A bridge operator must look closely at the steel underside of a long road viaduct. Access platforms close a lane and put people over the drop. The operator wants a self-propelled inspection robot that runs along the deck's edge, stops at each section, photographs the steel from below and measures its thickness, watched by one person on the road. The maker is a sheet-metal and machining shop that cannot laminate composites and makes no forming tools for so few.

Two rails are in place, and nothing may be added to them between their ends. The upper one, just outside the deck, has a stainless-clad head 120 mm wide and 110 mm deep on a 16 mm web. The lower, an I-section 200 mm high and 120 mm wide with 16 mm flanges, lies 2,520 mm inboard, its foot 2,000 mm below the upper rail's top. Both are level and bend to 300 m radius. From 3 m inboard, the underside follows a 38.6 m radius about a line 19.3 m inboard of, and 32.9 m above, the upper rail's top. A glass wind barrier 300 to 400 mm inboard rises 2.9 m above that rail. 48 V charging bars stand every 200 m.

| Need | Target or limit |
|---|---|
| Yearly number | 2 |
| Rail length, speed | 1,060 m, 150 mm/s |
| Photographs | 3.5 to 13.5 m inboard |
| Thickness readings | 11.5 to 14 m inboard |
| Passing piers | their faces are 11.5 m inboard |
| Equipment carried | 80 kg at the far end (ISO 9409-1-80-6-M8), 250 kg spread along the reach |
| Work per charge | 2.5 h |
| Wind along the bridge | travel at 12 m/s, stay put at 40 m/s |
| Length along the rails | 8.5 m at most |
| Mass without that equipment | 3,200 kg at most |
| Load on lower rail | 45 kN at most |
| Air | −10 to +40 °C, rain, salt |
| After a power failure | clear the piers from the road |

## Design

Two numbers in the brief pull against each other. The pictures must reach 13.5 m inboard, yet the pier faces stand at 11.5 m, so whatever reaches out must also come back. One fixed beam is out. A folding tip would pass the piers, but a 5.5 m link with 80 kg on its end needs 800 N × 5.5 m = 4.4 kN m at the hinge before its own weight. Sliding the same load along a slope takes a few kilonewtons of thrust, which small gear motors can give. I choose a fixed beam with a second beam sliding on it by 6 m.

**Following the curved steel**

Straight beams would be easier to weld. Over the 15 m that the cameras cover, though, a straight line departs from a 40 m arc by 15.25² / (8 × 40) = 0.73 m, and my lenses sit only about 0.9 m from the steel. So both beams follow an arc of 40 m radius, 1,410 mm below the underside and about the same centre.

The fixed beam is 11.69 m long, about 400 wide and 430 deep. The moving beam is 10.4 m long, 320 wide and 210 deep, on two carriages 4.59 m apart. Three camera platforms ride on it. With the 6 m stroke they sweep from about 1 m to 14.8 m inboard, leaving up to 0.45 m between the second and third sweeps for the lenses to cover.

Carbon would suit these beams, but the shop cannot laminate. A steel box of equal mass would have webs of 4 × 2.7 / 7.85 = 1.4 mm, which ripple when welded. I use welded 5052 aluminium, with 6061 for tracks and flanges. The fixed beam's webs go from 8 to 6 to 4 mm outward, against side wind. The moving beam has 3 mm webs, a 6 mm sole and a 5 mm roof. At full reach I find about 14 kN m over its front carriage and a second moment of 40 × 10⁶ mm⁴, hence 39 MPa, against about 65 for welded 5052 to yield. The welds' fatigue and the fixed beam's stress over the yoke are still to be worked out. Stiffness is harder. I estimate 300 to 350 mm of sag at the loaded tip, still to be tested.

The probe column absorbs that. Its nose rises from 933 to 1,833 mm above the tracks; the steel is at 1,410, or 1,760 with the sag. It lifts 1,000 N, against 883 N for the 80 kg and its own 10 kg of moving tubes.

**Hanging from two rails**

A curved neck brings the load round outside the deck's edge to a hanger above the upper rail. A third of the way out, the fixed beam hangs from the lower rail through a yoke, which both beams pass through. At full reach the equipment alone adds (0.8 × 15.7 + 2.45 × 9.9) / 2.52 = 14.6 kN to the lower rail. I estimate 36 kN in all there, while the upper rail goes from 12 kN down, empty and drawn in, to 6 kN up. The lower load stands on eight wheels at 4.5 kN, with tyres rated 6.5 kN. The uplift goes to rollers under the upper rail's head.

The upper running gear forms two groups 4.6 m apart, each on a ball that lets it pitch, lean and steer. A 300 m bend asks for 2.3 / 300 rad = 0.44°; the pivots allow 1°. Yoke and lower hanger turn on passive pins, so the rails need not be parallel. Two idle pins beside the crown pin, and hooks round both rails, catch the load if a main part fails.

**Grip, wind and holding**

With no rack on the rail, the drive is by friction. Driving the load wheels fails at full reach, where the upper rail carries no weight at all. So each of four drive units pinches the rail's head: a 2.2 kN rubber spring on a lever gives 2.2 × 310 / 150 = 4.5 kN. At a wet friction of 0.25, four give 4.5 kN of grip.

A 40 m/s gust along the bridge is 1 kPa × 11.5 m² × 1.6, about 18 kN. At 12 m/s that falls to 1.6 kN. Rolling drag at 2% of some 60 kN of wheel and pinch load adds 1.2 kN. Four gear motors of 80 N m on 160 mm wheels give 4 kN, and 3,000 rpm through 160:1 gives 157 mm/s.

Grip cannot hold 18 kN, so each group has a spring-applied rail clamp of 10 kN. The same gust rolls the arm with 65 kN m: 14 kN more or less on each group and, with the loaded beam drawn in, up to 10 kN of uplift over four rollers rated 15 kN each. The tower between neck and hanger takes it in two 30 mm cheeks of 6061, which run right through the hanger tube as diaphragms. In 20 mm I estimate a peak of 100 MPa against 115 for welded 6061; 30 mm brings it to 100 × 20 / 30 = 67.

All this counts on a drawn-in beam. So when the anemometer reads more than 12 m/s, the controller stops the robot, lowers the probe and then draws the beam in, which takes about two minutes.

**Drawing the beam in**

Payload and moving parts make about 664 kg. Drawn in, their middle lies on a 22° slope and pulls with 2.4 kN. Two of the same gear motors on 60 mm pinions give 5.3 kN at 59 mm/s, so the stroke takes 102 s. Either motor's brake can hold the beam alone: its gearbox then carries 2.4 kN × 30 mm = 72 N m, and is rated 80. Pinions of 90 mm would be faster, but would put 108 N m on it.

The stainless racks lie on aluminium, which grows more. In one piece they would shift by millimetres over 6 m. I use 16 lengths a side, each held lengthwise by one dowel; 30 K then changes a joint by 0.15 mm, half the backlash. The hardened guide rails are set to gauge after welding, so the welded tracks need drilling but no milling.

After a drive or battery fault, a service battery at a socket under the road-side box feeds both extension motors directly. A raised probe would be dragged along the steel, so the battery lowers it first, through a relay of its own: 900 mm at 40 mm/s takes 23 s, and a limit of 3 A lets it run on to its stop. A hoop carries that box over the wind barrier, with the operator panel, stop button and main switch.

**Making two a year**

Nothing here repays tooling. Plates are laser- or plasma-cut, long skins are rolled, and frames are welded. The running gear's frames are S355, hot-dip galvanised; the carriages are painted. Pins and sleeves are turned from 316. The yoke's pins sit in spherical bearings, so the welded yoke and cross tube need no boring in line. Motors, rollers, bearings, clamps, batteries, cameras and controls are bought.

Eight 48 V, 30 Ah modules sit in the outboard housing. All motors at rating take 39 A, and the 24 V supply about 14 A: 53 × 2.5 = 133 Ah of 240. Two sealed cabinets stand in the inboard housing with doors toward the road. Cables run down the neck into a trough sunk between the tracks, then through an energy chain of 100 mm bend radius, 8.3 times the thickest cable. Toothed strips run under the fixed beam.

Assembly starts with the running gear under the hanger. Then come the neck and fixed beam with rails and racks, the moving beam fed on from the tip, the yoke and lower hanger, and last the electrics, covers and hoop. The robot runs on from the rails' ends with its pinch screws backed off. On the rail, a drive wheel comes out over the end of its frame once its shaft, the pinch spring and the crossbar above it are off, a lower wheel comes off its plate by one bolt, and the shut-in rollers come out sideways in their holders.

**Against the brief**

- Speed and rail length: met, 157 mm/s against 150; the whole rail takes about two hours.
- Photographs: the reach is met, 14.8 m against 13.5. The 0.45 m between sweeps and the tip's swaying are to be tested; I must still work out how long the arm sways after a stop, and stiffen the beams sideways if that spoils the pictures.
- Thickness readings: the reach is met, 10.2 to 15.9 m against 11.5 to 14. The height rests on the estimated sag, to be tested: 1,833 − 1,760 leaves 73 mm, and more sag needs a longer stroke.
- Piers: met, 10.1 m drawn in, against faces at 11.5.
- Equipment: met on drive and probe force, with the beams' open stresses to be worked out and the sag to be measured. One extension motor at its rating gives 80 / 0.03 = 2.7 kN against 2.4 and the drag, too little over to count on for bringing the full load all the way home. That stays open until the drag is worked out; it may take stronger gear motors.
- Work per charge: met at rated currents, 133 of 240 Ah.
- Wind: travel met on estimate, 2.8 kN against 4. Holding is missed with a clamp out: both hold 20 kN against 18 with the beam drawn in, but one and the braked tyres only 10 + 4.5 = 14.5. The tower's cheeks reach 67 MPa of 115; the hanger tube beside them is not worked out, and the whole wants a load test.
- Length: met, 7.52 m of 8.5 over the bumpers.
- Mass: met. I specify 2,800 kg of the 3,200 allowed; the pieces add up to about 2,720, which leaves 80 for the cables.
- Lower rail: met by estimate, 36 kN of 45, to be weighed.
- Air: not shown yet. Batteries are rated −40 to +60 °C; the sealed cabinets' heat at +40 °C has to be worked out, and sealing and salt are to be tested.
- Power failure: met for a dead battery or drive, with the probe up or down. Missed for a brake that sticks, which needs someone at the motor.
- Two a year: met, with no dedicated tooling.

**Next**

The model that follows has none of this yet, and all three hold up its release:

1. Fit rail clamps of 20 kN, so either holds the gust alone, and check their room, each rocker for the full 18 kN and the rail's hollow head for twice the squeeze.
2. Work out the welds of the tower's cheeks, and the hanger tube beside them, which is only 12 mm thick and has five cable holes 70 mm from each cheek.
3. Put a spring-return 24 V actuator on each extension brake's release lever, run from the service battery, so nobody goes out over the drop. Work out its bracket and its leads through the energy chain, and test its pull.

design.py (build123d, millimetres) builds the pieces and their assembly, and ends with product, the parts list, where each made piece names the folder of its shop programs. Part 1 of 6:

FILE: design.py
"""X runs across the bridge (outboard is plus, the upper rail is at 0), y along it, z up.
On the beams, s is the way along the arc from the root flange and h the height above the tracks."""
import math
from collections import defaultdict

from build123d import *


PLATE = 12  # frames, flanges and lugs
WALL = 4  # fixed beam
SKIN = 3  # the moving beam's webs, housings and cabinets
HEAVY = 20  # the arm's bolted flanges, main lugs, feet and pads
SEAM = 0.2  # welding gap between curved faces
PLAY = 0.5  # beside a guide roller, and along a pivot pin
DRAIN = 14  # at the low point of each hollow
TIGHT = 0.012  # bearing seats N7 and k5
CLEAR = {3: 3.4, 4: 4.5, 5: 5.5, 6: 6.6, 8: 9, 10: 11, 12: 13.5, 16: 17}  # clearance holes
PITCH = {3: 0.5, 4: 0.7, 5: 0.8, 6: 1, 8: 1.25, 10: 1.5, 12: 1.75, 16: 2, 20: 2.5}

# The bridge's two rails. They run on for 1,060 m; a short length of each is drawn.
RAIL_Z = 6390
RAIL_W, RAIL_HEAD, RAIL_H, RAIL_WEB, RAIL_WALL = 120, 110, 190, 16, 8
RAIL_FROM, RAIL_TO, TREAD_W, CLAD, END_STOP = -4800, 6000, 74, 3, (80, 115)  # stainless tread and skin of the head; length and height of the stop behind home
CAM_X, CAM_Z, CAM_L, CAM_ARM, CAM_RAMP = (165, 200), (55, 90), 380, 30, (40, 20)  # the trip cam on that stop: its sides, its reach, its arm and its nose
LOW_RAIL_Z, LOW_RAIL_H, LOW_RAIL_FLANGE, LOW_RAIL_FROM = 4390, 200, 16, -3500
TRAVEL = 2400  # truly 1,060 m; this is as far as the rails are drawn
SWING = [-1, 1]  # of the pivots that let the running gear follow the rails; a bend of R 300 m asks 0.44 degrees

# Guide rollers, pivots and bearings
ROLLER_D, ROLLER_W, ROLLER_SIDE, ROLLER_STUD, ROLLER_M, ROLLER_THREAD = 52, 24, 0.8, 40.4, 20, 21  # KRE 52
ECCENTRIC_D, ECCENTRIC_L, THROW = 24, 18, 1  # its collar, which sets each roller 1 either way
SPACER_D, SPACER_T = 40, 8
ROLLER_COLLAR = ROLLER_SIDE + SPACER_T
BEARING_OFF, WAY_OFF, ROLLER_OFF, LOOSE_OFF = (ROLLER_D / 2 + gap for gap in (0.1, 0.3, PLAY, PLAY + THROW))  # of a roller that carries, sets a mesh, guides, or only keeps
HOLDER_D, HOLDER_FLANGE, HOLDER_T, HOLDER_PCD, HOLDER_RECESS = 56, 92, 8, 74, 46  # a roller comes out through its holder's hole
PIN_D, MAIN_PIN_D, CROWN_PIN_D, PIN_FIT, ARM_HOLE = 20, 25, 30, 0.04, 12.5
PIN_HEADS = {12: (32, 27, 8), 16: (32, 27, 8), 20: (42, 36, 10)}  # by thread: diameter, across flats, height
PIN_TAILS = {12: (9.4, 4, 26), 16: (13, 4, 30), 20: (16.4, 5, 35)}  # by thread: the relief's diameter and length, whole length
WASHERS = {16: (40, 17, 6), 20: (44, 21, 8)}  # DIN 7349: they span the relief, so the nut is on full thread
SHIM = (28, 20, 1)  # DIN 988, in the thickness that the welded fork asks for
BALL, BALL_TIGHT = (25, 40.7, 47, 28, 18), 0.03  # GE 25 FW: bore, sphere, outside, widths of the inner and outer ring
BALL_SEAT, BALL_SHOULDER = BALL[2] - BALL_TIGHT, 42
KEEPER, KEEPER_SCREWS = (72, 4), [(y, z) for y in (-24, 24) for z in (-24, 24)]
LUG_BORE, LUG_SLEEVE_L = 36, 30
BUSH = (20, 23, 11.5, 30, 1.5)  # bore, outside, length, flange, flange thickness
LUG_BUSH, CROWN_BUSH = (25, 28, 21.5, 35, 1.5), (30, 34, 16, 42, 2)
YOKE_BALL, YOKE_SHOULDER, YOKE_SHIM = (40, 53, 62, 28, 22), 56, (50, 40, 3)  # GE 40, and a shim in the thickness that the welded yoke asks for
SIDE_GAP = 2  # between plates that turn on each other
B6204, B6205 = (20, 28.6, 47, 14), (25, 33.6, 52, 15)  # bore, inner ring, outside, width
KEY6, KEY8 = (6, 6, 32, 3.5, 2.8), (8, 7, 50, 4, 3.3)  # DIN 6885: width, height, length, depth in shaft, in hub
CLIP20, CLIP25, CLIP_T, CLIP_SLOT = 19, 23.9, 1.2, 1.3  # DIN 471 grooves

GROUP_Y, TROLLEY_Y, DRIVE_Y = 2300, 400, 800
PIVOT_Z = 150
TROLLEY_X = 72  # middle planes of the plates, from the rail outward
DRIVE_X = TROLLEY_X + SIDE_GAP
ROCKER_X = TROLLEY_X + PLATE + SIDE_GAP
LUG_X = 33  # the hanger's lugs, with room for a torch between them
TROLLEY_HALF, DRIVE_HALF, DRIVE_TOP = 175, 120, 148
UNDER_Z, SIDE_X = -RAIL_HEAD - BEARING_OFF, RAIL_W / 2 + LOOSE_OFF
END_BAR, TIE = (232, 60), (2 * TROLLEY_X + PLATE, 80)
END_BAR_Z, TIE_Z = ROLLER_COLLAR + PLATE / 2, 55
WHEEL_D, WHEEL_HUB_D, WHEEL_W, WHEEL_BORE, WHEEL_Y = 120, 100, 62, 40, 105
SLEEVE = (28, 20.2, WHEEL_W - 2 * B6204[3])
DRIVE_D, DRIVE_HUB_D, DRIVE_W, DRIVE_SEAT, SHAFT_COLLAR = 160, 130, 70, 30, 33
SPOT_FACE = (126, 0.5)  # both of a drive's seats are faced and bored in line after welding
DRIVE_FACE = DRIVE_X + PLATE / 2 - SPOT_FACE[1]
ARM_PIVOT, DROOP_STOP, DROOP_HOLE = (125, -150), (185, -115), 15.5  # on the trolley; off the rail, the drive hangs on that screw
ARM_SCREWS = [(-95, 30), (-95, 100)]  # on the drive plate
FLANGE_D, FLANGE_PCD, SPIGOT_D, SPIGOT_H, PILOT_D, PILOT_H, SHOULDER_D = 124, 104, 62, 6, 52, 4, 44  # gearbox flange
HOUSING_H, END_FLOAT = 23, 0.3
HOLLOW_D, HOLLOW_DEEP, HOLLOW_KEY = 20, 40, 20  # the gearbox's hollow output, and where its key lies
GEARBOX, MOTOR, BRAKE, ENCODER = (80, 140), (84, 280), (82, 330), (90, 365)  # diameter, end from the flange
GEARBOX_FLANGE, SOCKET_AT, MOTOR_TORQUE = 10, 250, 80
STIRRUP_D, STIRRUP_W, STIRRUP_AT, STIRRUP_BOSS = 90, 10, 292, (62, 16)  # the bright band round each brake; its boss: reach, width
RELEASE, CRANK, CRANK_WELL, CRANK_CAP_T = (10, 150, 12), (13, 11), (26, 16), 3  # lever: diameter, length, stud; hexagon and its well
SPRING_D, SPRING_H, SQUEEZE = 75, 55, 0.5  # as fitted; it is 68 high when free
LEVER_PIVOT, LEVER_SEAT, SPRING_Y, DRIVE_BAR_W = (-150, -65), PIN_D - 0.02, 160, 80  # the lever turns the spring's 2.2 kN into a pinch of 4.5 kN
BRIDGE, BRIDGE_Z, BRIDGE_SCREWS, BRIDGE_TAP, SET_SCREW_L = (60, 20), 108, (-18, 18), 21, 70
CLAMP, CLAMP_Z, CLAMP_PLUG = (158, 260, 90), 8, (-62, 70, 12)  # rail clamp: across, along, high; its plug: x, y, height
CLAMP_BOLTS, CLAMP_TAP = [(y, z) for y in (-90, 90) for z in (28, 78)], 18
JAW, JAW_Z, JAW_STROKE, PLUNGERS, PLUNGER_D = (12, 120, 100), -60, 3, [(-35, 24), (35, 24)], 20
APRON_HALF, APRON_Z, ROCKER_TIE_Y, ROCKER_TIE_H, PIN_WAY = 150, -240, 120, 76, 68
JUNCTION_Z, COLLECTOR_SCREWS = -45, [(-50, -215), (50, -215)]

# Upper hanger
HANGER_Z, HANGER_W, HANGER_H, HANGER_WALL = RAIL_Z + 230, 240, 260, PLATE
HANGER_TOP = HANGER_Z + HANGER_H
JOINT_Y, TIP_Y, TIP_H, WING_LIP, CAP_LIP = 1900, 3650, 110, 20, 8
WING_L = TIP_Y - JOINT_Y - PLATE - HANGER_WALL
WING_SLOPE = math.degrees(math.atan((HANGER_H - TIP_H) / WING_L))
JOINT_FLANGE = (330, -15, 310)  # width, bottom, top
JOINT_BOLTS = [(x, z) for x in (-145, 145) for z in (50, 140, 230)]
SHACKLE_HOLES, SHACKLE_D = [(x, 282) for x in (-100, 100)], 22  # a third sling goes round the cross tube
WING_RIBS, HANGER_RIB_Y, STIFFENERS = (2270, 2330, 3060, 3200, 3630), 1100, (1330, 1480)
HAND_HOLES, HAND_HOLE_D = (2300, 3380), 80  # in the wings' inboard walls
LADDER, LADDER_BAYS, LADDER_X, LADDER_T = (2500, 150), 8, 96, 8
STAY, STAY_Y, STAY_SLOPE = (490, 20), 1195, 19
TIP_SENSOR_Y, BEACON_Y, FEELER_Y, FEELER_T, STATION_Y, WING_EYE_Y = 3570, 3450, 3520, 15, 2515, 2940
TIP_BUMPER, TIP_BUMPER_Z, TIP_SCREWS, TIP_LEAD_Y, BUMPER_PLATE_T = (90, 220, 100), 65, (-70, 70), 3440, 8  # first to meet what is on the rail
LIMIT_X, LIMIT_Y, LIMIT_ROD, LIMIT_ROD_X, LIMIT_SWING = 88, 3560, (12, 330), 180, 35  # on each wing's roof; the rod hangs ahead of all running gear
LIMIT_HUB, LIMIT_HUB_H, LIMIT_SPINDLE = 30, 30, (12, 20)
LOCK_Y, LOCK_BASE, LOCK_BODY, LOCK_BOLTS = 500, (190, 130, 15), (120, 70, 70), [(y, z) for y in (-75, 75) for z in (-45, 45)]
CHEEK_T, CHEEK_LIP = 30, 15  # the tower's cheeks: thickness, and how far they stand out of the tube, for its fillet welds
ROOT_X, ROOT_HALF, ROOT_Z0, ROOT_Z1, ROOT_PORT = 290, 330, HANGER_Z - CHEEK_LIP, 7180, (6975, 300, 150)
ROOT_BOLTS = [(y, z) for y in (-300, 300) for z in (6680, 6830, 6980, 7130)]
ROOT_DOWELS = [(-300, 6905), (300, 6905)]
DOWEL_D = 12
TOWER_BACK, TOWER_CAP_X, TOWER_HOLE = -50, 25, (120, 7050, 130)
TOWER_DECKS, TOWER_GUSSET_L = (HANGER_Z + 9, HANGER_TOP - 9), 300
MAST, MAST_CAP = (80, 5), (160, 480)
FLOOR_T, FLOOR_Y0, FLOOR_L, FLOOR_LIP = 6, 405, 1240, 40
FLOOR_SCREWS, FLOOR_SCREW_H = (-450, 0, 450), 34
SHELF_X0, SHELF_W, SHELF_Y0, BRACKET_Y = 300, 405, 345, (370, 800)
SHELF_WALL, SHELF_SCREWS, BRACKET_PORT = 600, [(x, h) for x in (-140, 140) for h in (FLOOR_SCREW_H, 560)], (205, 6790, 70)
BATTERY_Y = (410, 525, 640, 755)
LANES, LANE_Y, LANE_Z, LANE_D, LEAD_HOLE = (90, 58, 26, -6, -38), 335, HANGER_Z + 60, 25, 16  # cable ways in the hanger
GLANDS, GLAND_H, GLAND_L, SIDE_GLANDS = (-95, -55, 55), 80, 28, (-90, 90)  # of the junction boxes

# Housings: crown height, half length, flat at the crown, roof radius, corner radius, bottom
INNER_COVER, INNER_X = (8350, 1650, 260, 2900, 200, HANGER_TOP), (-60, 285)
OUTER_COVER, OUTER_X = (8230, 850, 5, 2600, 200, 6440), (290, 720)
TOWER_NOTCH, NECK_NOTCH = (400, 7640), (270, 6920)
FRAME_T, BACK_FRAME_W = 8, 30  # tapped frames behind doors and panels
KEYHOLE_SLOT, KEYHOLE_EYE, KEYHOLE_LIFT, STUD = 8.5, 14, 14, (8, 10, 11)  # doors and panels hang on shoulder screws
HANDLE, BACK_HANDLES, DOOR_HANDLES, ROAD_HANDLE = (120, 70), [(450, -750), (1150, -750)], [(-280, 100), (280, 100)], (0, 220)
SADDLE_HORN, COVER_EYE_Z, EYE_THREAD = (10, 20), 7830, 13  # the outboard housing hangs on the shelves' walls, and is lifted by two eyes
LAMP_AT, PANEL_HOLE = (1430, 7950), 22.3
BUMPER, BUMPER_X, BUMPER_Z, BUMPER_SCREWS, BUMPER_LEAD = (76, 780, 200), 0, 7370, (-300, 0, 300), 150

# Hoop over the wind barrier, and the box that it carries on the road side
HOOP_D, HOOP_WALL, HOOP_R, HOOP_Y, HOOP_X, HOOP_Z = 60, 4, 410, 155, 85, 9275
LACE_D, ARCH_LACES = 22, 5
LACE_STEP = 2 * HOOP_R * math.sin(math.pi / 2 / ARCH_LACES)
HOOP_FOOT, HOOP_PORT = (160, 460), 44
IN_HOOP = {(0, -6): 20, (-6, 10): 10, (6, 10): 10}  # the three cables in each tube: place and diameter
HOOP_SCREWS = [(x, y) for x in (-58, 58) for y in (-205, 205)]
ROAD_BOX, ROAD_TOP, ROAD_X = (800, 600, 220), 8650, -645  # length, height, depth; its back
AERIALS, WIND_AT = [(35, -290), (35, 290)], (120, 315)  # on its roof, from its back
WIND_SEAT = (28, 1.6)  # a recess under the anemometer squeezes its gland's flange on to the roof by a fifth
PANEL_AT, PANEL_CUT, STOP_AT, KEY_AT = (-100, 40), (200, 150), (220, 40), (220, -80)  # on its door
SWITCH_AT, SWITCH_BODY, SWITCH_SCREWS = (120, 0), (90, 110), [(0, -62), (0, 62)]  # in its sole
RESCUE_AT, ROAD_DRAINS, ROAD_DRAIN_D = (120, -200), [(195, -375), (195, 375)], 12  # in its sole too
PANEL_DEEP = 47  # of a button, key switch or socket behind its panel

# Cabinets in the inboard housing, with their doors toward the road
CABINET, CABINET_Y, CABINET_X = (1000, 900, 280), 1000, 270  # length, height, depth; its middle and its back
FRAME_OUT, FRAME_IN, RING_W, RING_T, GASKET_W, GASKET_T = 26, 20, 20, 4, 15, 6  # the ring lets the foam be squeezed by a third
MOUNT_D, MOUNT_H, MOUNT_STUD, MOUNT_TAP, MOUNT_X, MOUNT_Y = 30, 20, 20, 8, (50, 240), 420
STAND, STAND_T = (260, 100, 60), 8
CABINET_Z = HANGER_TOP + FLOOR_T + STAND[2] + MOUNT_H
BACK_PANEL, PANEL_SCREWS = (880, 820, 5), [(x, y) for x in (-400, 400) for y in (-385, 385)]
ENTRY, ENTRY_CUT, ENTRY_X, ENTRY_PORTS = (100, 460, 10), (70, 400), 218, [(x, z) for z in range(176, -177, -32) for x in (20, -20)]
BOARD, BOARD_AT, BOARD_HOLES, STANDOFF = (120, 80, 1.6), (250, -40), [(x, y) for x in (-54, 54) for y in (-34, 34)], 12
BOARD_PLUG_Y, BRAKES, AXES, POLE = 32, 6, 7, 5.08

# Bought units that stand on two ears: length, width, height, screw
EAR, EAR_T = 22, 4
UNITS = {"Servo drive": (170, 60, 130, 5), "Contactor": (80, 70, 80, 5), "Isolator": (140, 90, 100, 5),
         "Converter": (200, 110, 60, 5), "Battery manager": (160, 120, 50, 5), "PLC": (110, 200, 100, 5),
         "IO station": (110, 260, 75, 5), "Safety relay": (100, 90, 115, 5), "Rescue relay": (110, 90, 80, 5), "Vision computer": (260, 220, 90, 5),
         "Network switch": (140, 60, 110, 5), "Accelerometer": (50, 50, 30, 5), "Wireless unit": (160, 120, 50, 5),
         "Battery module": (330, 108, 560, 8), "Junction box": (250, 280, 100, 8), "Carriage box": (200, 220, 90, 8),
         "Rail sensor": (160, 140, 110, 6), "Range sensor": (90, 60, 100, 6), "Stop station": (110, 70, 45, 6), "Limit switch": (60, 60, 50, 6),
         "Colour camera": (90, 70, 130, 5), "Depth camera": (180, 70, 110, 5), "Spectral camera": (90, 80, 130, 5),
         "Anemometer": (70, 70, 90, 6), "Beacon": (70, 70, 80, 6)}
# On their tops: round sockets and lenses (x, y, diameter, height), and terminal strips or fins (x, y, length, width)
SOCKETS = {"Accelerometer": [(0, 0, 14, 14)], "Battery module": [(-120, 0, 30, 24), (120, 0, 30, 24)],
           "Junction box": [(x, y, 14, 3) for x in (-105, 105) for y in (-120, 120)], "Carriage box": [(x, y, 12, 3) for x in (-80, 80) for y in (-90, 90)],
           "Stop station": [(0, 0, 40, 22)], "Range sensor": [(-20, 0, 16, 20), (20, 0, 16, 20)],
           "Colour camera": [(0, 0, 56, 36)], "Depth camera": [(-20, 0, 30, 56), (20, 0, 30, 56)], "Spectral camera": [(0, 0, 60, 36)],
           "Anemometer": [(x, y, 8, 40) for x in (-24, 24) for y in (-24, 24)], "Beacon": [(0, 0, 60, 30)], "Wireless unit": [(x, y, 14, 14) for x in (-50, 0, 50) for y in (30, -30)]}
STRIP_H = 12
STRIPS = {"Servo drive": [(-50, 0, 45, 20), (40, 0, 60, 40), (-9, 0, 20, 40)], "Contactor": [(24, 0, 16, 44), (-24, 0, 16, 44), (0, 0, 12, 30)],
          "Isolator": [(45, 0, 24, 70), (-45, 0, 24, 70)], "Converter": [(-85, 0, 16, 70), (85, 0, 16, 70)],
          "Battery manager": [(65, 0, 16, 90), (-65, 0, 16, 90)], "PLC": [(-40, 0, 16, 160), (40, 0, 16, 160)], "IO station": [(-40, 0, 16, 220), (40, 0, 16, 220)],
          "Safety relay": [(-36, 0, 16, 80), (36, 0, 16, 80)], "Rescue relay": [(40, 0, 20, 70), (-40, 0, 20, 70), (0, 0, 16, 50)],
          "Network switch": [(0, 0, 120, 30)], "Battery module": [(0, 0, 140, 20)], "Junction box": [(0, 0, 170, 200)],
          "Vision computer": [(115, 0, 16, 120), *[(-10, y, 200, 6) for y in range(-90, 91, 20)]]}
POWER_UNITS = [*[("Servo drive", (-350 + 100 * k, 230)) for k in range(AXES)], ("Contactor", (-340, -40)), ("Contactor", (-230, -40)),
               ("Isolator", (-330, -260)), ("Converter", (-60, -230)), ("Battery manager", (120, -230)), ("Rescue relay", (80, 10)), ("Rescue relay", (375, 20))]  # the second is the probe's
CONTROL_UNITS = [("PLC", (-280, 230)), ("IO station", (0, 230)), ("Safety relay", (220, 230)), ("Vision computer", (-240, -150)),
                 ("Network switch", (20, -150)), ("Accelerometer", (220, -150))]

# The arc that both beams follow
ARC_R, ARC_X, ARC_Z, ROOT_SLOPE = 40000, -19330, 39281, 30.45
STROKE = 6000
BEAM_W, BEAM_H, BAY, BAYS, SOLE_T, BULKHEAD_T = 400, 430, 2338, 5, 8, 5  # a bay is as long as six racks
WEBS = [("Beam root web", 8), ("Beam middle web", 6)] + [("Beam web", WALL)] * 3  # thicker toward the root, against wind along the bridge
TRACK_Y, TRACK_EDGES = 260, (50, 232)  # half the gauge; the plate that carries each guide rail
GUIDE_W, GUIDE_T, GUIDE_PITCH, GUIDE_SCREW_Y = 50, 8, BAY / 12, 220  # the ledges' edges are hardened rails, set to gauge after welding
GUIDE_S = (5, BAY * BAYS - GUIDE_PITCH - 5)
BEAM_FLANGE = (310, -530, 85)  # half width, bottom, top
BEAM_BOLTS = [(y, h) for y in (-290, 290) for h in (-70, -130, -290, -360, -430)] + [(y, -508) for y in (-140, -80, 80, 140)]
BEAM_DOWELS, BEAM_PORT_H, BEAM_WINDOW = [(-290, 30), (290, 30)], -85, (-300, 250, 170)
GUSSET_H, GUSSET_Y, GUSSET = (-100, -320, -400), 110, (150, 100, PLATE)
CLEAT, CLEAT_AT = (105, 30), (1100, -45)
FIN_PITCH, FIN_PAIRS, FIN_BASE, FIN_T, FIN_TEETH = 210, 8, 8, 6, ((0, 95, 70), (110, 75, 45))  # tooth: start, length, height
FIN_S = (650, 2330, 4290, 5970, 7650, 9330)
RACK_H, RACK_TIPS, RACK_W = 25, 24, 22  # module 2: face, and from its back to the tips and to the pitch line
RACK_TEETH, RACK_PITCH, RACK_GAP, RACK_SINK = 62, BAY / 6, 0.3, 11  # each length stands by itself, and 30 K change a joint by 0.15, half the backlash
RACK_S, RACK_DOWEL, RACK_DOWEL_AT = [k * RACK_PITCH for k in range(2, 18)], (8, 35), 40  # their middles; the dowel is off the middle, clear of the tracks' seams
RACK_Y = TRACK_Y - GUIDE_W - RACK_W / 2  # its back lies against the guide rail
PINION_D, PINION_W, BACKLASH = 60, 20, 0.4  # module 2, 30 teeth, so one gearbox can hold the loaded beam; between its pitch circle and the pitch line
PINION_Y = RACK_Y - RACK_W / 2 - PINION_D / 2 - BACKLASH
TROUGH_Y, TROUGH_H, CHAIN_PORT = TRACK_EDGES[0], -140, 80  # the energy chain's trough is sunk between the tracks
CHAIN_S, CHAIN_R, CHAIN_W, CHAIN_H, CHAIN_SPARE = 3900, 100, 92, 42, 1000  # its fixed end, bend, section, and lower run when drawn in
CHAIN_END, CHAIN_SCREWS, CHAIN_LEAD_H, CHAIN_PAD_T = (70, 34, 6, 10), [(0, -22), (0, 22)], 20, 8  # bracket: length, height, base, cheek
CHAIN_ARM, CHAIN_ARM_X = (50, 5), -165
GLIDE_S, GLIDE = (1400, 3850), (18, 6)  # the upper run slides on these ledges, and then on the lower run
CLIP_S, CLIP_Y, CLIP_H = range(480, 11700, 780), 64, 7  # the pier sensors' lead lies on the far track
TRAILING, PIER_LANE = {(0, -27): 12, (0, -13): 12, (0, 0): 10, (0, 12): 10, (0, 24): 10}, (22, 0)  # cables side by side: place and diameter
IN_BOOM = {(0, -25): 8, (0, -15): 8, (0, -5): 8, (0, 5): 8, (0, 15): 8, (0, 26): 10}
AT_TIP = {(-20, 0): 10, (20, 0): 8, (0, -20): 8}
BUFFER_D, BUFFER_L, BUFFER_H, BUFFER_GAP, BUFFER_STUD = 50, 40, 55, 10, 28
STOP_Y, STOP_W, STOP_FOOT, STOP_SCREWS = {"rear": 180, "front": 215}, 60, 90, [(18, 0), (58, 0)]  # beside the moving beam, which sags
STOP_PAD_W, STRIKER_H = 34, 50  # pinion and rollers pass the front pad when the moving beam is fed on

# Neck: centre and radius of its four curves, from the flange up
NECK_HALF, NECK_T, NECK_HOLE = 265, 10, (1340, 5260, 40)
NECK_OUTER = ((428, 5309, 1200), (-242, 5309, 1870))
NECK_INNER = ((490, 5400, 770), (-140, 5400, 1400))
NECK_RIB_Z, NECK_RIB_WINDOW = 5520, (140, 220, 60)  # the rib holds the box square, and the leads pass its window
COLLAR = (-48, 14)  # doubler under the chin: first angle and sweep
COLLAR_SCREWS, COLLAR_SCREW_AT, COLLAR_RIB_Y, COLLAR_RIB_W = (-240, -160, 160, 240), -35, 200, 20

# Moving beam, its carriages and what it carries
BOOM_W, BOOM_H0, BOOM_H1, BOOM_S, BOOM_BAY, BOOM_BAYS = 320, 120, 330, 1100, 2600, 4
BOOM_END, BOOM_SOLE_T, BOOM_ROOF_T, BOOM_PORT, BOOM_PORT_D = BOOM_S + BOOM_BAY * BOOM_BAYS, 6, 5, 575, 100
REAR_S, FRONT_S = 720, 5310
DECK_H = BOOM_H0 - PLATE
CHEEK_Y = TRACK_Y + ROLLER_COLLAR + PLATE / 2
REAR_SPAN, REAR_ROLLERS, FRONT_SPAN, FRONT_ROLLERS, STAGGER = (-370, 160), (110, -320), (-130, 130), (-80, 80), 32
SHELF, SHELF_LAP, PAD, REAR_PAD_X = 60, 22, (220, 450), -235
PAD_SCREWS = [(x, y) for x in (-75, 75) for y in (-200, 200)]
COLUMN_H, COLUMN_TOP_SEAT, PINION_H0, PINION_L = 130, 25, 7, 40
UPRIGHT, UPRIGHT_BOX_H = (280, 300), 165
CAMERA_S = ((1500, -1), (4450, 1), (10750, -1))  # and the end at which the cable comes in
CAMERA_PAD, CAMERA_PORT_X, HOOD, HOOD_T, HOOD_LIP = (500, 340), 175, (460, 260, 180), 2, 34
CAMERAS = (("Colour camera", -150), ("Depth camera", -40), ("Spectral camera", 75))
HOOD_SCREWS, WINDOW_D, PANE = [(x, y) for x in (-180, 180) for y in (-150, 150)], 80, (380, 120, 4)
PROBE_TUBES, PROBE_L, PROBE_FOOT, PROBE_STROKE, PROBE_Y = (130, 112, 96), 700, 60, 900, 60  # the deck lies 1,410 above the tracks, and the loaded tip sags 300
TOOL_D, TOOL_PCD, TOOL_PILOT, TOOL_PIN, TOOL_TAP, TOOL_Z = 100, 80, 50, 8, 16, PROBE_L + 40  # ISO 9409-1-80-6-M8
PROBE_SCREWS, PROBE_ARM, PROBE_M = [(PROBE_Y + y, h) for y in (-80, 80) for h in (160, 280, 400)], 115, 30
PROBE_LIP, PROBE_STEP = 12, 6  # the foot of each tube is wider, and ends its stroke under the next one's lip
PROBE_H, PROBE_EAR, PROBE_CAP, PLUG = BOOM_H0 + 5, 10, 14, (16, 14)  # a keyed socket: diameter, height
TIP_PLATE_H, DECK_SENSOR_AT, TIP_PORT_Y = 430, (-100, 350), -100

# Yoke and lower hanger
YOKE_S, YOKE_H = 4140, -500
YOKE_T, YOKE_R, YOKE_INNER_R, YOKE_TOP, YOKE_CROWN, YOKE_RIM, YOKE_SLOT = 130, 590, 490, 3970, 180, 6, 12
YOKE_LEG_Y = (YOKE_R + YOKE_INNER_R) / 2
CROWN_Z = YOKE_TOP - YOKE_CROWN / 2
CATCH_Y, CATCH_HOLE = 70, 26  # two idle pins beside the crown pin take the load if it fails
EYE, EYE_EAR, EYE_SCREW_X, EYE_TAP = (220, 120, 60), 45, 92, 32
STUB_D, STUB_FIT, STUB_HEAD, STUB_PCD, STUB_L = 40, 0.04, (84, 10), 62, 100
CROSS_D, CROSS_WALL, PLUG_D, PLUG_L, PLUG_SPIGOT = 110, 15, 116, 90, 30  # the plug's weld is far from its seat
YOKE_BALL_Y = YOKE_LEG_Y - EYE[2] / 2 - YOKE_SHIM[2] - YOKE_BALL[3] / 2
PLUG_Y = YOKE_BALL_Y + YOKE_BALL[4] / 2
BAR_TOP, BAR_HALF, BAR_W, BAR_H, BAR_END_H, BAR_FLAT, BAR_WEB = 4240, 2350, 140, 250, 165, 130, 10
BAR_T, BAR_BEND_R, BAR_SPLICE_Y, BAR_HOOK_Y = 25, 100, 1400, 1990  # both flanges run through in one piece, and the web is spliced where the moment is low
BAR_SLOPE = math.degrees(math.atan((BAR_H - BAR_END_H) / (BAR_HALF - BAR_FLAT)))
BAR_RIB_Y, LOWER_Y, LOWER_PIVOT_Z, LOWER_HALF, TONGUE = 70, 2200, 4295, 120, 50
LOW_WHEEL_D, LOW_HUB_D, LOW_WHEEL_W, LOW_WHEEL_Y = 150, 126, 50, 80  # eight tyres carry up to 4.5 kN each, with 5 MPa on the rail's paint
LOW_SPAN, LOW_FLANGE, LOW_SPIGOT, LOW_TAP = 45, (44, 5), (27, 4), 40  # their axles: over both bearings; flange; hexagon that keys it to the plate

# Headed pins: diameter, grip, thread
PINS = {"Wheel axle": (PIN_D, 2 * TROLLEY_X + PLATE, 16), "Trolley pin": (PIN_D, 2 * ROCKER_X + PLATE, 16), "Arm pin": (PIN_D, PLATE + SIDE_GAP, 12),
        "Rocker pin": (MAIN_PIN_D, BALL[3] + 2 * LUG_SLEEVE_L, 20), "Lower pin": (MAIN_PIN_D, 2 * TROLLEY_X + PLATE, 20),
        "Crown pin": (CROWN_PIN_D, YOKE_T + 2 * (CROWN_BUSH[2] - CROWN_BUSH[4] - PLATE), 20), "Catch pin": (PIN_D, YOKE_T, 16)}
CLAMPED = ("Wheel axle", "Rocker pin")  # their nuts clamp the inner rings; the others stop on a shoulder

X, Y, Z = Vector(1, 0, 0), Vector(0, 1, 0), Vector(0, 0, 1)
BASE = (Align.CENTER, Align.CENTER, Align.MIN)
SIDES = (-1, 1)


def polar(r, angle, centre=(0, 0)):
    return centre[0] + r * math.cos(math.radians(angle)), centre[1] + r * math.sin(math.radians(angle))


def arc_angle(s):
    return math.degrees(s / ARC_R)


def along(s, h=0, y=0):
    """The frame on the arc at s: x points back to the root, z toward the deck."""
    return Pos(ARC_X, 0, ARC_Z) * Rot(0, arc_angle(s) - ROOT_SLOPE, 0) * Pos(0, y, h - ARC_R)


def on_arc(s, h):
    """A point s further out on the arc, in the side view of such a frame."""
    return polar(ARC_R - h, -90 - arc_angle(s), (0, ARC_R))


def rise(x):
    """How far the arc lies above its tangent at x."""
    return x * x / 2 / ARC_R


YOKE_X, _, FOOT_Z = along(YOKE_S, YOKE_H).position
LEG_Z = FOOT_Z + EYE[1] / 2 + HEAVY
FLANGE_HOLES = [polar(FLANGE_PCD / 2, 45 + 90 * k) for k in range(4)]
STUB_HOLES = [polar(STUB_PCD / 2, 90 + 120 * k) for k in range(3)]
HOLDER_HOLES = [polar(HOLDER_PCD / 2, 90 + 120 * k) for k in range(3)]
TOOL_HOLES = [polar(TOOL_PCD / 2, 30 + 60 * k) for k in range(6)]


def ears(unit, at=(0, 0), upright=False):
    """The two screws of a bought unit that stands at this point of a plate."""
    half = (UNITS[unit][0] + EAR) / 2
    return [(at[0], at[1] + e * half) if upright else (at[0] + e * half, at[1]) for e in SIDES]


def drill(spots, d):
    """Round holes in the sketch that is being drawn."""
    with Locations(*spots):
        Circle(d / 2, mode=Mode.SUBTRACT)


def holder_seats(spots):
    """The holes for a roller holder and its screws."""
    drill(spots, HOLDER_D + 0.3)
    drill([(x + u, y + v) for x, y in spots for u, v in HOLDER_HOLES], 8)


def keyholes(spots):
    """The sheet hangs on studs at these spots, and comes off when it is lifted."""
    with Locations(*[(x, y - KEYHOLE_LIFT / 2) for x, y in spots]):
        SlotCenterToCenter(KEYHOLE_LIFT, KEYHOLE_SLOT, rotation=90, mode=Mode.SUBTRACT)
    drill([(x, y - KEYHOLE_LIFT) for x, y in spots], KEYHOLE_EYE)


def hexagon(flats, high):
    with BuildPart() as piece:
        with BuildSketch():
            RegularPolygon(flats / 2, 6, major_radius=False)
        extrude(amount=high)
    return piece.part


def plate(sketch, t=PLATE):
    """A flat piece, centred on its sketch."""
    with BuildPart() as piece:
        extrude(sketch.sketch, amount=t / 2, both=True, dir=Z)
    return piece.part


def outline(corners, radius=0):
    """A polygon with rounded corners."""
    with BuildSketch() as flat:
        with BuildLine():
            Polyline(*corners, close=True)
        make_face()
        if radius:
            fillet(flat.vertices(), radius)
    face = flat.sketch.face()
    return face if face.normal_at().Z > 0 else -face


def course(runs, t, lift=0):
    """The points of each run of a strip, lift above its underside. A run is a straight length or a bend (inner radius, angle)."""
    at, heading, out = (0, lift), 0, []
    for run in runs:
        if isinstance(run, tuple):
            inner, angle = run
            r, side = (inner + t - lift, 90) if angle > 0 else (inner + lift, -90)
            centre = polar(r, heading + side, at)
            out.append([polar(r, heading - side + angle * f, centre) for f in (0, 0.5, 1)])
            heading += angle
        else:
            out.append([at, polar(run, heading, at)])
        at = out[-1][-1]
    return out


def draw(spans):
    """Lines through two points and arcs through three, in the line that is being drawn."""
    for points in spans:
        ThreePointArc(*points) if len(points) == 3 else Line(*points)


def strip(runs, t, width):
    """A bent or rolled strip. It starts at the origin along x, is centred on y, and bends up."""
    under, over = course(runs, t), course(runs, t, t)
    with BuildPart() as piece:
        with BuildSketch(Plane.XZ):
            with BuildLine():
                draw([*under, *over, (under[0][0], over[0][0]), (under[-1][-1], over[-1][-1])])
            make_face()
        extrude(amount=width / 2, both=True)
    return piece.part


def pierced(runs, t, width, holes):
    """A strip with holes in its straight runs: (run, way along it, y, diameter or (length, width))."""
    spans = course(runs, t)
    with BuildPart() as piece:
        add(strip(runs, t, width))
        for run, u, y, size in holes:
            (x0, z0), (x1, z1) = spans[run]
            way = Vector(x1 - x0, 0, z1 - z0).normalized()
            with BuildSketch(Plane(Vector(x0, y, z0) + way * u, way, way.cross(Y))):
                RectangleRounded(*size, 4) if isinstance(size, tuple) else Circle(size / 2)
            extrude(amount=t, mode=Mode.SUBTRACT)
    return piece.part


def arc_runs(length, h, t):
    """A plate that follows the arc, with its underside at h."""
    return [(ARC_R - h - t, arc_angle(length))]


def arc_band(length, h0, h1):
    """The side view of a length of the arc between two heights."""
    low, high = ([on_arc(length * f, h) for f in (0, 0.5, 1)] for h in (h0, h1))
    with BuildSketch() as flat:
        with BuildLine():
            draw([low, high, (low[0], high[0]), (low[2], high[2])])
        make_face()
    return flat


def turned(profile):
    """A round piece about z from its half section (radius, z)."""
    with BuildPart() as piece:
        with BuildSketch(Plane.XZ):
            add(outline(profile))
        revolve(axis=Axis.Z)
    return piece.part


def ring_profile(outside, bore, z0, z1, edge=0.5):
    a, b = bore / 2, outside / 2
    return [(a + edge, z0), (b - edge, z0), (b, z0 + edge), (b, z1 - edge), (b - edge, z1), (a + edge, z1), (a, z1 - edge), (a, z0 + edge)]


def sawn_tube(width, height, wall, length, radius):
    with BuildPart() as tube:
        with BuildSketch():
            RectangleRounded(width, height, radius)
            Rectangle(width - 2 * wall, height - 2 * wall, mode=Mode.SUBTRACT) if radius <= wall else RectangleRounded(width - 2 * wall, height - 2 * wall, radius - wall, mode=Mode.SUBTRACT)
        extrude(amount=length / 2, both=True)
    return tube.part


# ---- Carrier groups on the upper rail


def make_trolley_plate():
    half = TROLLEY_HALF
    with BuildSketch() as flat:
        add(outline([(-half, -20), (-50, -80), (-50, -190), (165, -190), (205, -140), (205, -95), (half, -60), (half, 105), (40, 185), (-40, 185), (-half, 105)], 10))
        drill([(0, PIVOT_Z)], BUSH[1])
        drill([(-WHEEL_Y, WHEEL_D / 2), (WHEEL_Y, WHEEL_D / 2)], PIN_D)
        drill([ARM_PIVOT], ARM_HOLE)
        drill([DROOP_STOP], 8)
        holder_seats([(0, UNDER_Z)])
    return plate(flat)


def make_end_bar():
    with BuildSketch() as flat:
        RectangleRounded(*END_BAR, 10)
        drill([(e * SIDE_X, 0) for e in SIDES], ECCENTRIC_D)
    return plate(flat)


def make_roller_spacer():
    with BuildSketch() as flat:
        RectangleRounded(SPACER_D, SPACER_D, 15)
        drill([(0, 0)], ECCENTRIC_D + 0.5)
    return plate(flat, SPACER_T)


def holder_profile():
    nose, spigot, flange, recess, bore, end = SPACER_D / 2, HOLDER_D / 2, HOLDER_FLANGE / 2, HOLDER_RECESS / 2, ECCENTRIC_D / 2, -PLATE - SPACER_T
    return [(bore + 0.5, end), (nose - 0.5, end), (nose, end + 0.5), (nose, -PLATE), (spigot - 1, -PLATE), (spigot, 1 - PLATE), (spigot, 0), (flange - 1, 0), (flange, 1),
            (flange, HOLDER_T - 1), (flange - 1, HOLDER_T), (recess + 0.5, HOLDER_T), (recess, HOLDER_T - 0.5), (recess, 0), (bore, 0), (bore, end + 0.5)]


def make_roller_holder():
    """Brings its roller out on the side away from the rail, so it is changed with the robot in place."""
    with BuildPart() as holder:
        add(turned(holder_profile()))
        with Locations(*HOLDER_HOLES):
            Cylinder(CLEAR[8] / 2, HOLDER_T, align=BASE, mode=Mode.SUBTRACT)
    return holder.part


def make_tie_plate():
    with BuildSketch() as flat:
        Rectangle(*TIE)
    return plate(flat)


def pin_shoulder(name):
    return -PINS[name][1] + (1 if name in CLAMPED else -PLAY)


def pin_profile(name):
    """A headed pin with a threaded tail, as turned."""
    d, _, m = PINS[name]
    (head_d, _, high), (neck_d, relief, length), shoulder = PIN_HEADS[m], PIN_TAILS[m], pin_shoulder(name)
    r, head, tail, neck = (d - PIN_FIT) / 2, head_d / 2, m / 2, neck_d / 2
    return [(0, high), (head - 1, high), (head, high - 1), (head, 0), (r, 0), (r, shoulder + 0.5), (r - 0.5, shoulder), (neck, shoulder),
            (neck, shoulder - relief), (tail, shoulder - relief - tail + neck), (tail, shoulder - length + 1.5), (tail - 1.5, shoulder - length), (0, shoulder - length)]


def headed_pin(name):
    head_d, flats, high = PIN_HEADS[PINS[name][2]]
    with BuildPart() as pin:
        add(turned(pin_profile(name)))
        with BuildSketch():
            Circle(head_d)
            RegularPolygon(flats / 2, 6, major_radius=False, mode=Mode.SUBTRACT)
        extrude(amount=high, mode=Mode.SUBTRACT)
    return pin.part


def make_wheel_axle():
    return headed_pin("Wheel axle")


def make_trolley_pin():
    return headed_pin("Trolley pin")


def make_rocker_pin():
    return headed_pin("Rocker pin")


def make_arm_pin():
    return headed_pin("Arm pin")


def make_lower_pin():
    return headed_pin("Lower pin")


def make_crown_pin():
    return headed_pin("Crown pin")


def make_catch_pin():
    return headed_pin("Catch pin")


def wheel_hub_profile():
    r, seat, half, floor = WHEEL_HUB_D / 2, (B6204[2] - TIGHT) / 2, WHEEL_W / 2, WHEEL_W / 2 - B6204[3]
    top = [(r, half - 1), (r - 1, half), (seat + 0.5, half), (seat, half - 0.5), (seat, floor), (WHEEL_BORE / 2, floor)]
    return top + [(a, -z) for a, z in reversed(top)]


def make_wheel_hub():
    return turned(wheel_hub_profile())  # two seats for 6204 bearings


def make_axle_sleeve():
    return turned(ring_profile(*SLEEVE[:2], -SLEEVE[2] / 2, SLEEVE[2] / 2))


def make_drive_plate():
    """The frame is open above, so the wheel comes out over the end bar with the robot on its rail."""
    half = DRIVE_HALF
    with BuildSketch() as flat:
        add(outline([(-half, 0), (half, 0), (half, DRIVE_TOP - 25), (half - 25, DRIVE_TOP), (25 - half, DRIVE_TOP), (-half, DRIVE_TOP - 25)], 6))
        drill([(0, DRIVE_D / 2)], SPIGOT_D)
        drill([(y, DRIVE_D / 2 + z) for y, z in FLANGE_HOLES], 8)
        drill([(e * y, z) for y, z in ARM_SCREWS for e in SIDES], 12)
    with BuildPart() as side:
        add(plate(flat))
        with Locations((0, DRIVE_D / 2, PLATE / 2 - SPOT_FACE[1])):
            Cylinder(SPOT_FACE[0] / 2, SPOT_FACE[1], align=BASE, mode=Mode.SUBTRACT)
    return side.part


def tongued_bar(deep, inside):
    """An end bar with a tongue, which is welded between the plates and keeps them from spreading."""
    half, edge = END_BAR[0] / 2, deep / 2
    side = [(inside, -edge - TONGUE), (inside, -edge), (half, -edge), (half, edge - 10), (half - 10, edge)]
    return outline([*side, *[(-x, y) for x, y in reversed(side)]])


def make_drive_end_bar():
    with BuildSketch() as flat:
        add(tongued_bar(DRIVE_BAR_W, DRIVE_X - PLATE / 2))
        drill([(e * SIDE_X, 0) for e in SIDES], ECCENTRIC_D)
        drill([(0, 0)], 12)
    return plate(flat)


def make_pinch_lever():
    """Draws a roller up under the rail's head, opposite the drive wheel. The pinch stays within the drive and takes no weight off the load wheels."""
    (y, z), post, top = LEVER_PIVOT, SPRING_Y + DRIVE_BAR_W / 2 + 5, BRIDGE_Z + 20
    with BuildSketch() as flat:
        add(outline([(y - 26, z + 25), (y - 26, z - 20), (-40, -186), (40, -186), (post + 35, -80), (post + 35, top), (SPRING_Y - 32, top), (SPRING_Y - 32, top - 40),
                     (post, top - 50), (post, -50), (40, -86), (-40, -86), (y + 20, z + 25)], 10))
        drill([LEVER_PIVOT], LEVER_SEAT)
        drill([(SPRING_Y + u, BRIDGE_Z) for u in BRIDGE_SCREWS], CLEAR[8])
        holder_seats([(0, UNDER_Z)])
    return plate(flat)


BRIDGE_L = 2 * TROLLEY_X - PLATE


def make_spring_bridge():
    """Joins the two levers. Its screw sets the pinch, and lets it go for running on or towing. It lies along z."""
    with BuildPart() as bridge:
        Box(*BRIDGE, BRIDGE_L)
        Cylinder(8, BRIDGE[1], rotation=(90, 0, 0), mode=Mode.SUBTRACT)
        with Locations(*[(u, 0, e * (BRIDGE_L - BRIDGE_TAP) / 2) for u in BRIDGE_SCREWS for e in SIDES]):
            Cylinder(4, BRIDGE_TAP, mode=Mode.SUBTRACT)
    return bridge.part


def make_tow_arm():
    def from_drive(y, z):
        return DRIVE_Y - TROLLEY_Y + y - ARM_PIVOT[0], z - ARM_PIVOT[1]

    with BuildSketch() as flat:
        add(outline([(-40, -38), (40, -42), (150, 50), (207, 140), (207, 280), (153, 280), (110, 165), (-40, 30)], 18))
        drill([(0, 0), from_drive(*LEVER_PIVOT)], BUSH[1])
        drill([from_drive(*spot) for spot in ARM_SCREWS], CLEAR[12])
        drill([(DROOP_STOP[0] - ARM_PIVOT[0], DROOP_STOP[1] - ARM_PIVOT[1])], DROOP_HOLE)
    return plate(flat)


def make_drive_hub():
    with BuildPart() as hub:
        add(turned(ring_profile(DRIVE_HUB_D, DRIVE_SEAT, -DRIVE_W / 2, DRIVE_W / 2, 1)))
        Box(DRIVE_SEAT / 2 + KEY8[4], KEY8[0], DRIVE_W, align=(Align.MIN, Align.CENTER, Align.CENTER), mode=Mode.SUBTRACT)  # DIN 6885 keyway
    return hub.part


def keyed_shaft(profile, keys):
    """A turned shaft with closed keyways on its +x side: (key, shaft diameter, z)."""
    with BuildPart() as shaft:
        add(turned(profile))
        for key, d, z in keys:
            with BuildSketch(Plane((d / 2 - key[3], 0, z), Z, X)):
                SlotOverall(key[2], key[0])
            extrude(amount=key[1], mode=Mode.SUBTRACT)
    return shaft.part


GEARBOX_X = DRIVE_FACE + HOUSING_H
DRIVE_KEYS = [(KEY8, DRIVE_SEAT, 0), (KEY6, HOLLOW_D, GEARBOX_X + HOLLOW_KEY)]


def drive_shaft_profile():
    journal, seat, collar, stub = (B6205[0] + TIGHT) / 2, (DRIVE_SEAT - PIN_FIT) / 2, SHAFT_COLLAR / 2, (HOLLOW_D - PIN_FIT) / 2
    out, end = DRIVE_FACE + B6205[3] + 1, GEARBOX_X + HOLLOW_DEEP
    return [(0, -out), (journal - 1, -out), (journal, 1 - out), (journal, -DRIVE_FACE), (collar, -DRIVE_FACE), (collar, -DRIVE_W / 2), (seat, -DRIVE_W / 2),
            (seat, DRIVE_W / 2 - 2), (seat - 1, DRIVE_W / 2 - 1), (journal, DRIVE_W / 2 - 1), (journal, out), (journal - 1, out + 1), (stub, out + 1), (stub, end - 1), (stub - 1, end), (0, end)]


def make_drive_shaft():
    return keyed_shaft(drive_shaft_profile(), DRIVE_KEYS)


DRIVE_SLEEVE = (SHAFT_COLLAR, B6205[0] + 0.2, DRIVE_W / 2, DRIVE_FACE)


def make_drive_sleeve():
    return turned(ring_profile(*DRIVE_SLEEVE))


def housing_profile():
    r, spigot, seat, lip, pilot = FLANGE_D / 2, (SPIGOT_D - PIN_FIT) / 2, B6205[2] / 2, SHOULDER_D / 2, PILOT_D / 2
    floor, recess = B6205[3] + END_FLOAT, HOUSING_H - PILOT_H - 0.5
    return [(seat + 0.5, -SPIGOT_H), (spigot - 1, -SPIGOT_H), (spigot, 1 - SPIGOT_H), (spigot, 0), (r - 1, 0), (r, 1), (r, HOUSING_H - 1), (r - 1, HOUSING_H), (pilot + 0.5, HOUSING_H),
            (pilot, HOUSING_H - 0.5), (pilot, recess), (lip, recess), (lip, floor), (seat, floor), (seat, 0.5 - SPIGOT_H)]


def make_bearing_housing():
    with BuildPart() as housing:
        add(turned(housing_profile()))  # a 6205 seat, and the gearbox's pilot
        with Locations(*FLANGE_HOLES):
            Cylinder(CLEAR[8] / 2, HOUSING_H, align=BASE, mode=Mode.SUBTRACT)
    return housing.part


def make_rocker_plate():
    end, low, top = TROLLEY_Y + 40, PIVOT_Z - 38, PIVOT_Z + 40
    side = [(APRON_HALF, APRON_Z), (APRON_HALF, 40), (260, low), (end, low), (end, top), (140, top), (70, top + 15)]
    with BuildSketch() as flat:
        add(outline([*side, *[(-y, z) for y, z in reversed(side)]], 25))
        with Locations((0, PIVOT_Z)):
            RectangleRounded(PIN_WAY, PIN_WAY, 10, mode=Mode.SUBTRACT)  # for the ball, its keeper's screws, the rocker pin and a socket
        drill([(e * TROLLEY_Y, PIVOT_Z) for e in SIDES], PIN_D)
        drill(ears("Junction box", (0, JUNCTION_Z)) + COLLECTOR_SCREWS, 8)
        drill(CLAMP_BOLTS, CLEAR[12])
    return plate(flat)


def make_rocker_tie():
    with BuildSketch() as flat:
        Rectangle(2 * ROCKER_X - PLATE, ROCKER_TIE_H)
    return plate(flat)


def make_rocker_web():
    """Holds the ball on which the whole group pitches, rolls and steers, between a shoulder and the keeper."""
    with BuildSketch() as flat:
        Rectangle(2 * ROCKER_TIE_Y - PLATE, ROCKER_TIE_H)
        drill([(0, 0)], BALL_SHOULDER)
        drill(KEEPER_SCREWS, 6)
    with BuildPart() as web:
        add(plate(flat, HEAVY))
        with Locations((0, 0, HEAVY / 2 - BALL[4])):
            Cylinder(BALL_SEAT / 2, BALL[4], align=BASE, mode=Mode.SUBTRACT)
    return web.part


def make_ball_keeper():
    with BuildSketch() as flat:
        RectangleRounded(KEEPER[0], KEEPER[0], 10)
        drill([(0, 0)], BALL_SHOULDER)
        drill(KEEPER_SCREWS, CLEAR[6])
    return plate(flat, KEEPER[1])


LUG_SLEEVE = (LUG_BORE - 0.1, MAIN_PIN_D, 0, LUG_SLEEVE_L)

def make_lug_sleeve():
    """Slid up to the ball and bonded in its lug: the pin clamps steel only, whatever the fork's width."""
    return turned(ring_profile(*LUG_SLEEVE))


def make_arrest_hook():
    """Keeps the group on the rail if the rollers under its head fail."""
    inside, top = ROCKER_X - PLATE / 2, -RAIL_HEAD - 12
    with BuildSketch() as flat:
        add(outline([(inside, top), (20, top), (20, top - 30), (inside - 20, APRON_Z + 10), (inside, APRON_Z + 10)]))
    return plate(flat)


# ---- Upper hanger


HANGER_L, TOWER_GAP = JOINT_Y - PLATE - NECK_HALF, 2 * (NECK_HALF - CHEEK_T)
HANGER_Y = NECK_HALF + HANGER_L / 2
LOCK_HOLES = [(LOCK_Y - HANGER_Y + y, z) for y, z in LOCK_BOLTS]


def make_hanger_tube():
    """The middle length, between the tower's cheeks. All three lie along z, with the outboard side toward +x and the top toward +y."""
    with BuildPart() as tube:
        add(sawn_tube(HANGER_W, HANGER_H, HANGER_WALL, TOWER_GAP, HANGER_WALL))
        with BuildSketch(Plane((0, -HANGER_H / 2, 0), X, -Y)):
            Circle(DRAIN / 2)
        extrude(amount=-HANGER_WALL, mode=Mode.SUBTRACT)
    return tube.part


def outer_tube(e, lock=False):
    with BuildPart() as tube:
        add(sawn_tube(HANGER_W, HANGER_H, HANGER_WALL, HANGER_L, HANGER_WALL))
        with BuildSketch(Plane((0, HANGER_H / 2, 0), X, Y)):
            with Locations(*[(x, e * (LANE_Y - HANGER_Y)) for x in LANES]):
                Circle(LANE_D / 2)
        extrude(amount=-HANGER_WALL, mode=Mode.SUBTRACT)
        with BuildSketch(Plane((0, -HANGER_H / 2, 0), X, -Y)):
            with Locations((0, e * (HANGER_Y - LANE_Y))):
                Circle(DRAIN / 2)  # under the cable ways
        extrude(amount=-HANGER_WALL, mode=Mode.SUBTRACT)
        if lock:
            with BuildSketch(Plane((-HANGER_W / 2, 0, 0), -Z, -X)):
                with Locations(*LOCK_HOLES):
                    Circle(6)
                with Locations((LOCK_Y - HANGER_Y, 0)):
                    Circle(LEAD_HOLE / 2)
            extrude(amount=-HANGER_WALL, mode=Mode.SUBTRACT)
    return tube.part


def make_hanger_tube_near():
    return outer_tube(-1)


def make_hanger_tube_far():
    return outer_tube(1, lock=True)


def make_hanger_flange():
    width, low, high = JOINT_FLANGE
    with BuildSketch() as flat:
        with Locations((0, (low + high) / 2)):
            RectangleRounded(width, high - low, 15)
        drill(JOINT_BOLTS, CLEAR[12])
        drill(SHACKLE_HOLES, SHACKLE_D)
        with Locations((0, HANGER_H / 2)):
            RectangleRounded(180, 200, 20, mode=Mode.SUBTRACT)  # cable way
    return plate(flat)


SOLE_PORTS = [(CLAMP_PLUG[0], GROUP_Y), (0, TIP_LEAD_Y)]  # x and y of the leads to the rail clamp and the bumper


def make_wing_sole():
    with BuildSketch() as flat:
        Rectangle(WING_L, HANGER_W + 2 * WING_LIP, align=(Align.MIN, Align.CENTER))
        drill(ears("Rail sensor", (TIP_SENSOR_Y - JOINT_Y - PLATE, 0), True), 6)
        drill([(TIP_SENSOR_Y - JOINT_Y - PLATE + u, 0) for u in (-20, 20)], LEAD_HOLE)
        drill([(y - JOINT_Y - PLATE, -x) for x, y in SOLE_PORTS], LANE_D)
        drill([(60, 0)], DRAIN)
    return plate(flat, HANGER_WALL)


def wing_wall(spots, d):
    """spots: y and height above the sole."""
    with BuildSketch() as flat:
        add(outline([(0, 0), (WING_L, 0), (WING_L, TIP_H - 2 * HANGER_WALL), (0, HANGER_H - 2 * HANGER_WALL)]))
        drill([(y - JOINT_Y - PLATE, z) for y, z in spots], d)
    return plate(flat, HANGER_WALL)


HAND_HOLE_Z = HAND_HOLE_D / 2 + PLATE


def make_wing_side():
    return wing_wall([(GROUP_Y + u, LANE_Z - HANGER_Z - HANGER_WALL) for u in GLANDS], LANE_D)


def make_wing_back():
    return wing_wall([(y, HAND_HOLE_Z) for y in HAND_HOLES], HAND_HOLE_D)


WING_ROOF_L = math.floor(math.hypot(WING_L, HANGER_H - TIP_H)) - 1
BEACON_U, STATION_U, WING_EYE_U, LIMIT_U = (y - JOINT_Y for y in (BEACON_Y, STATION_Y, WING_EYE_Y, LIMIT_Y))


def make_wing_roof():
    with BuildSketch() as flat:
        Rectangle(WING_ROOF_L, HANGER_W, align=(Align.MIN, Align.CENTER))
        drill(ears("Beacon", (BEACON_U, 0)) + ears("Stop station", (STATION_U, 0)) + ears("Limit switch", (LIMIT_U, -LIMIT_X)), 6)
        drill([(BEACON_U, 0), (STATION_U, 0), (LIMIT_U, -LIMIT_X)], LEAD_HOLE)
        drill([(WING_EYE_U, 0)], 8)
    return plate(flat, HANGER_WALL)


def make_wing_cap():
    with BuildSketch() as flat:
        Rectangle(HANGER_W + 2 * CAP_LIP, TIP_H + CAP_LIP, align=(Align.CENTER, Align.MIN))
    return plate(flat, HANGER_WALL)


def make_hanger_rib():
    with BuildSketch() as flat:
        add(outline([(0, 0), (WING_LIP, 0), (WING_LIP, 20), (6, 90), (0, 90)]))
    return plate(flat, HANGER_WALL)


def make_hanger_stiffener():
    high = HANGER_H - 30
    with BuildSketch() as flat:
        add(outline([(0, 0), (WING_LIP, 0), (WING_LIP, high - 20), (6, high), (0, high)]))
    return plate(flat, HANGER_WALL)


BUMPER_CHEEK_X = TIP_BUMPER[1] / 2 + BUMPER_PLATE_T / 2


def make_bumper_cheek():
    low = RAIL_Z + TIP_BUMPER_Z - TIP_BUMPER[0] / 2 - HANGER_Z
    with BuildSketch() as flat:
        add(outline([(0, 0), (-160, 0), (-160, -30), (-30, low), (0, low)]))
    return plate(flat, BUMPER_PLATE_T)


def make_bumper_plate():
    with BuildSketch() as flat:
        Rectangle(TIP_BUMPER[0], 2 * BUMPER_CHEEK_X + BUMPER_PLATE_T)
        drill([(0, u) for u in TIP_SCREWS], CLEAR[6])
        drill([(0, 0)], LEAD_HOLE)
    return plate(flat, BUMPER_PLATE_T)


def make_hanger_ladder():
    """Hangs under the hanger's middle, between the two carrier groups."""
    length, high = LADDER
    with BuildSketch() as flat:
        Rectangle(length, high, align=(Align.CENTER, Align.MAX))
        with Locations((0, -high / 2)), GridLocations((length - 30) / LADDER_BAYS, 0, LADDER_BAYS, 1):
            RectangleRounded((length - 30) / LADDER_BAYS - 30, high - 60, 10, mode=Mode.SUBTRACT)
        with Locations(*[(e * (NECK_HALF - CHEEK_T / 2), 0) for e in SIDES]):
            Rectangle(CHEEK_T + 20, 2 * (CHEEK_LIP + 1), mode=Mode.SUBTRACT)  # over the tower's cheeks and their welds
    return plate(flat, LADDER_T)


def make_ladder_stay():
    """The bare strut across each end of the ladder, masked when the hanger is painted."""
    length, wide = STAY
    half, end = wide / 2 / math.sin(math.radians(STAY_SLOPE)), polar(-length, STAY_SLOPE)
    with BuildSketch() as flat:
        add(outline([(half, 0), (-half, 0), *[polar(e * wide / 2, STAY_SLOPE + 90, end) for e in (1, -1)]]))
    return plate(flat, LADDER_T)
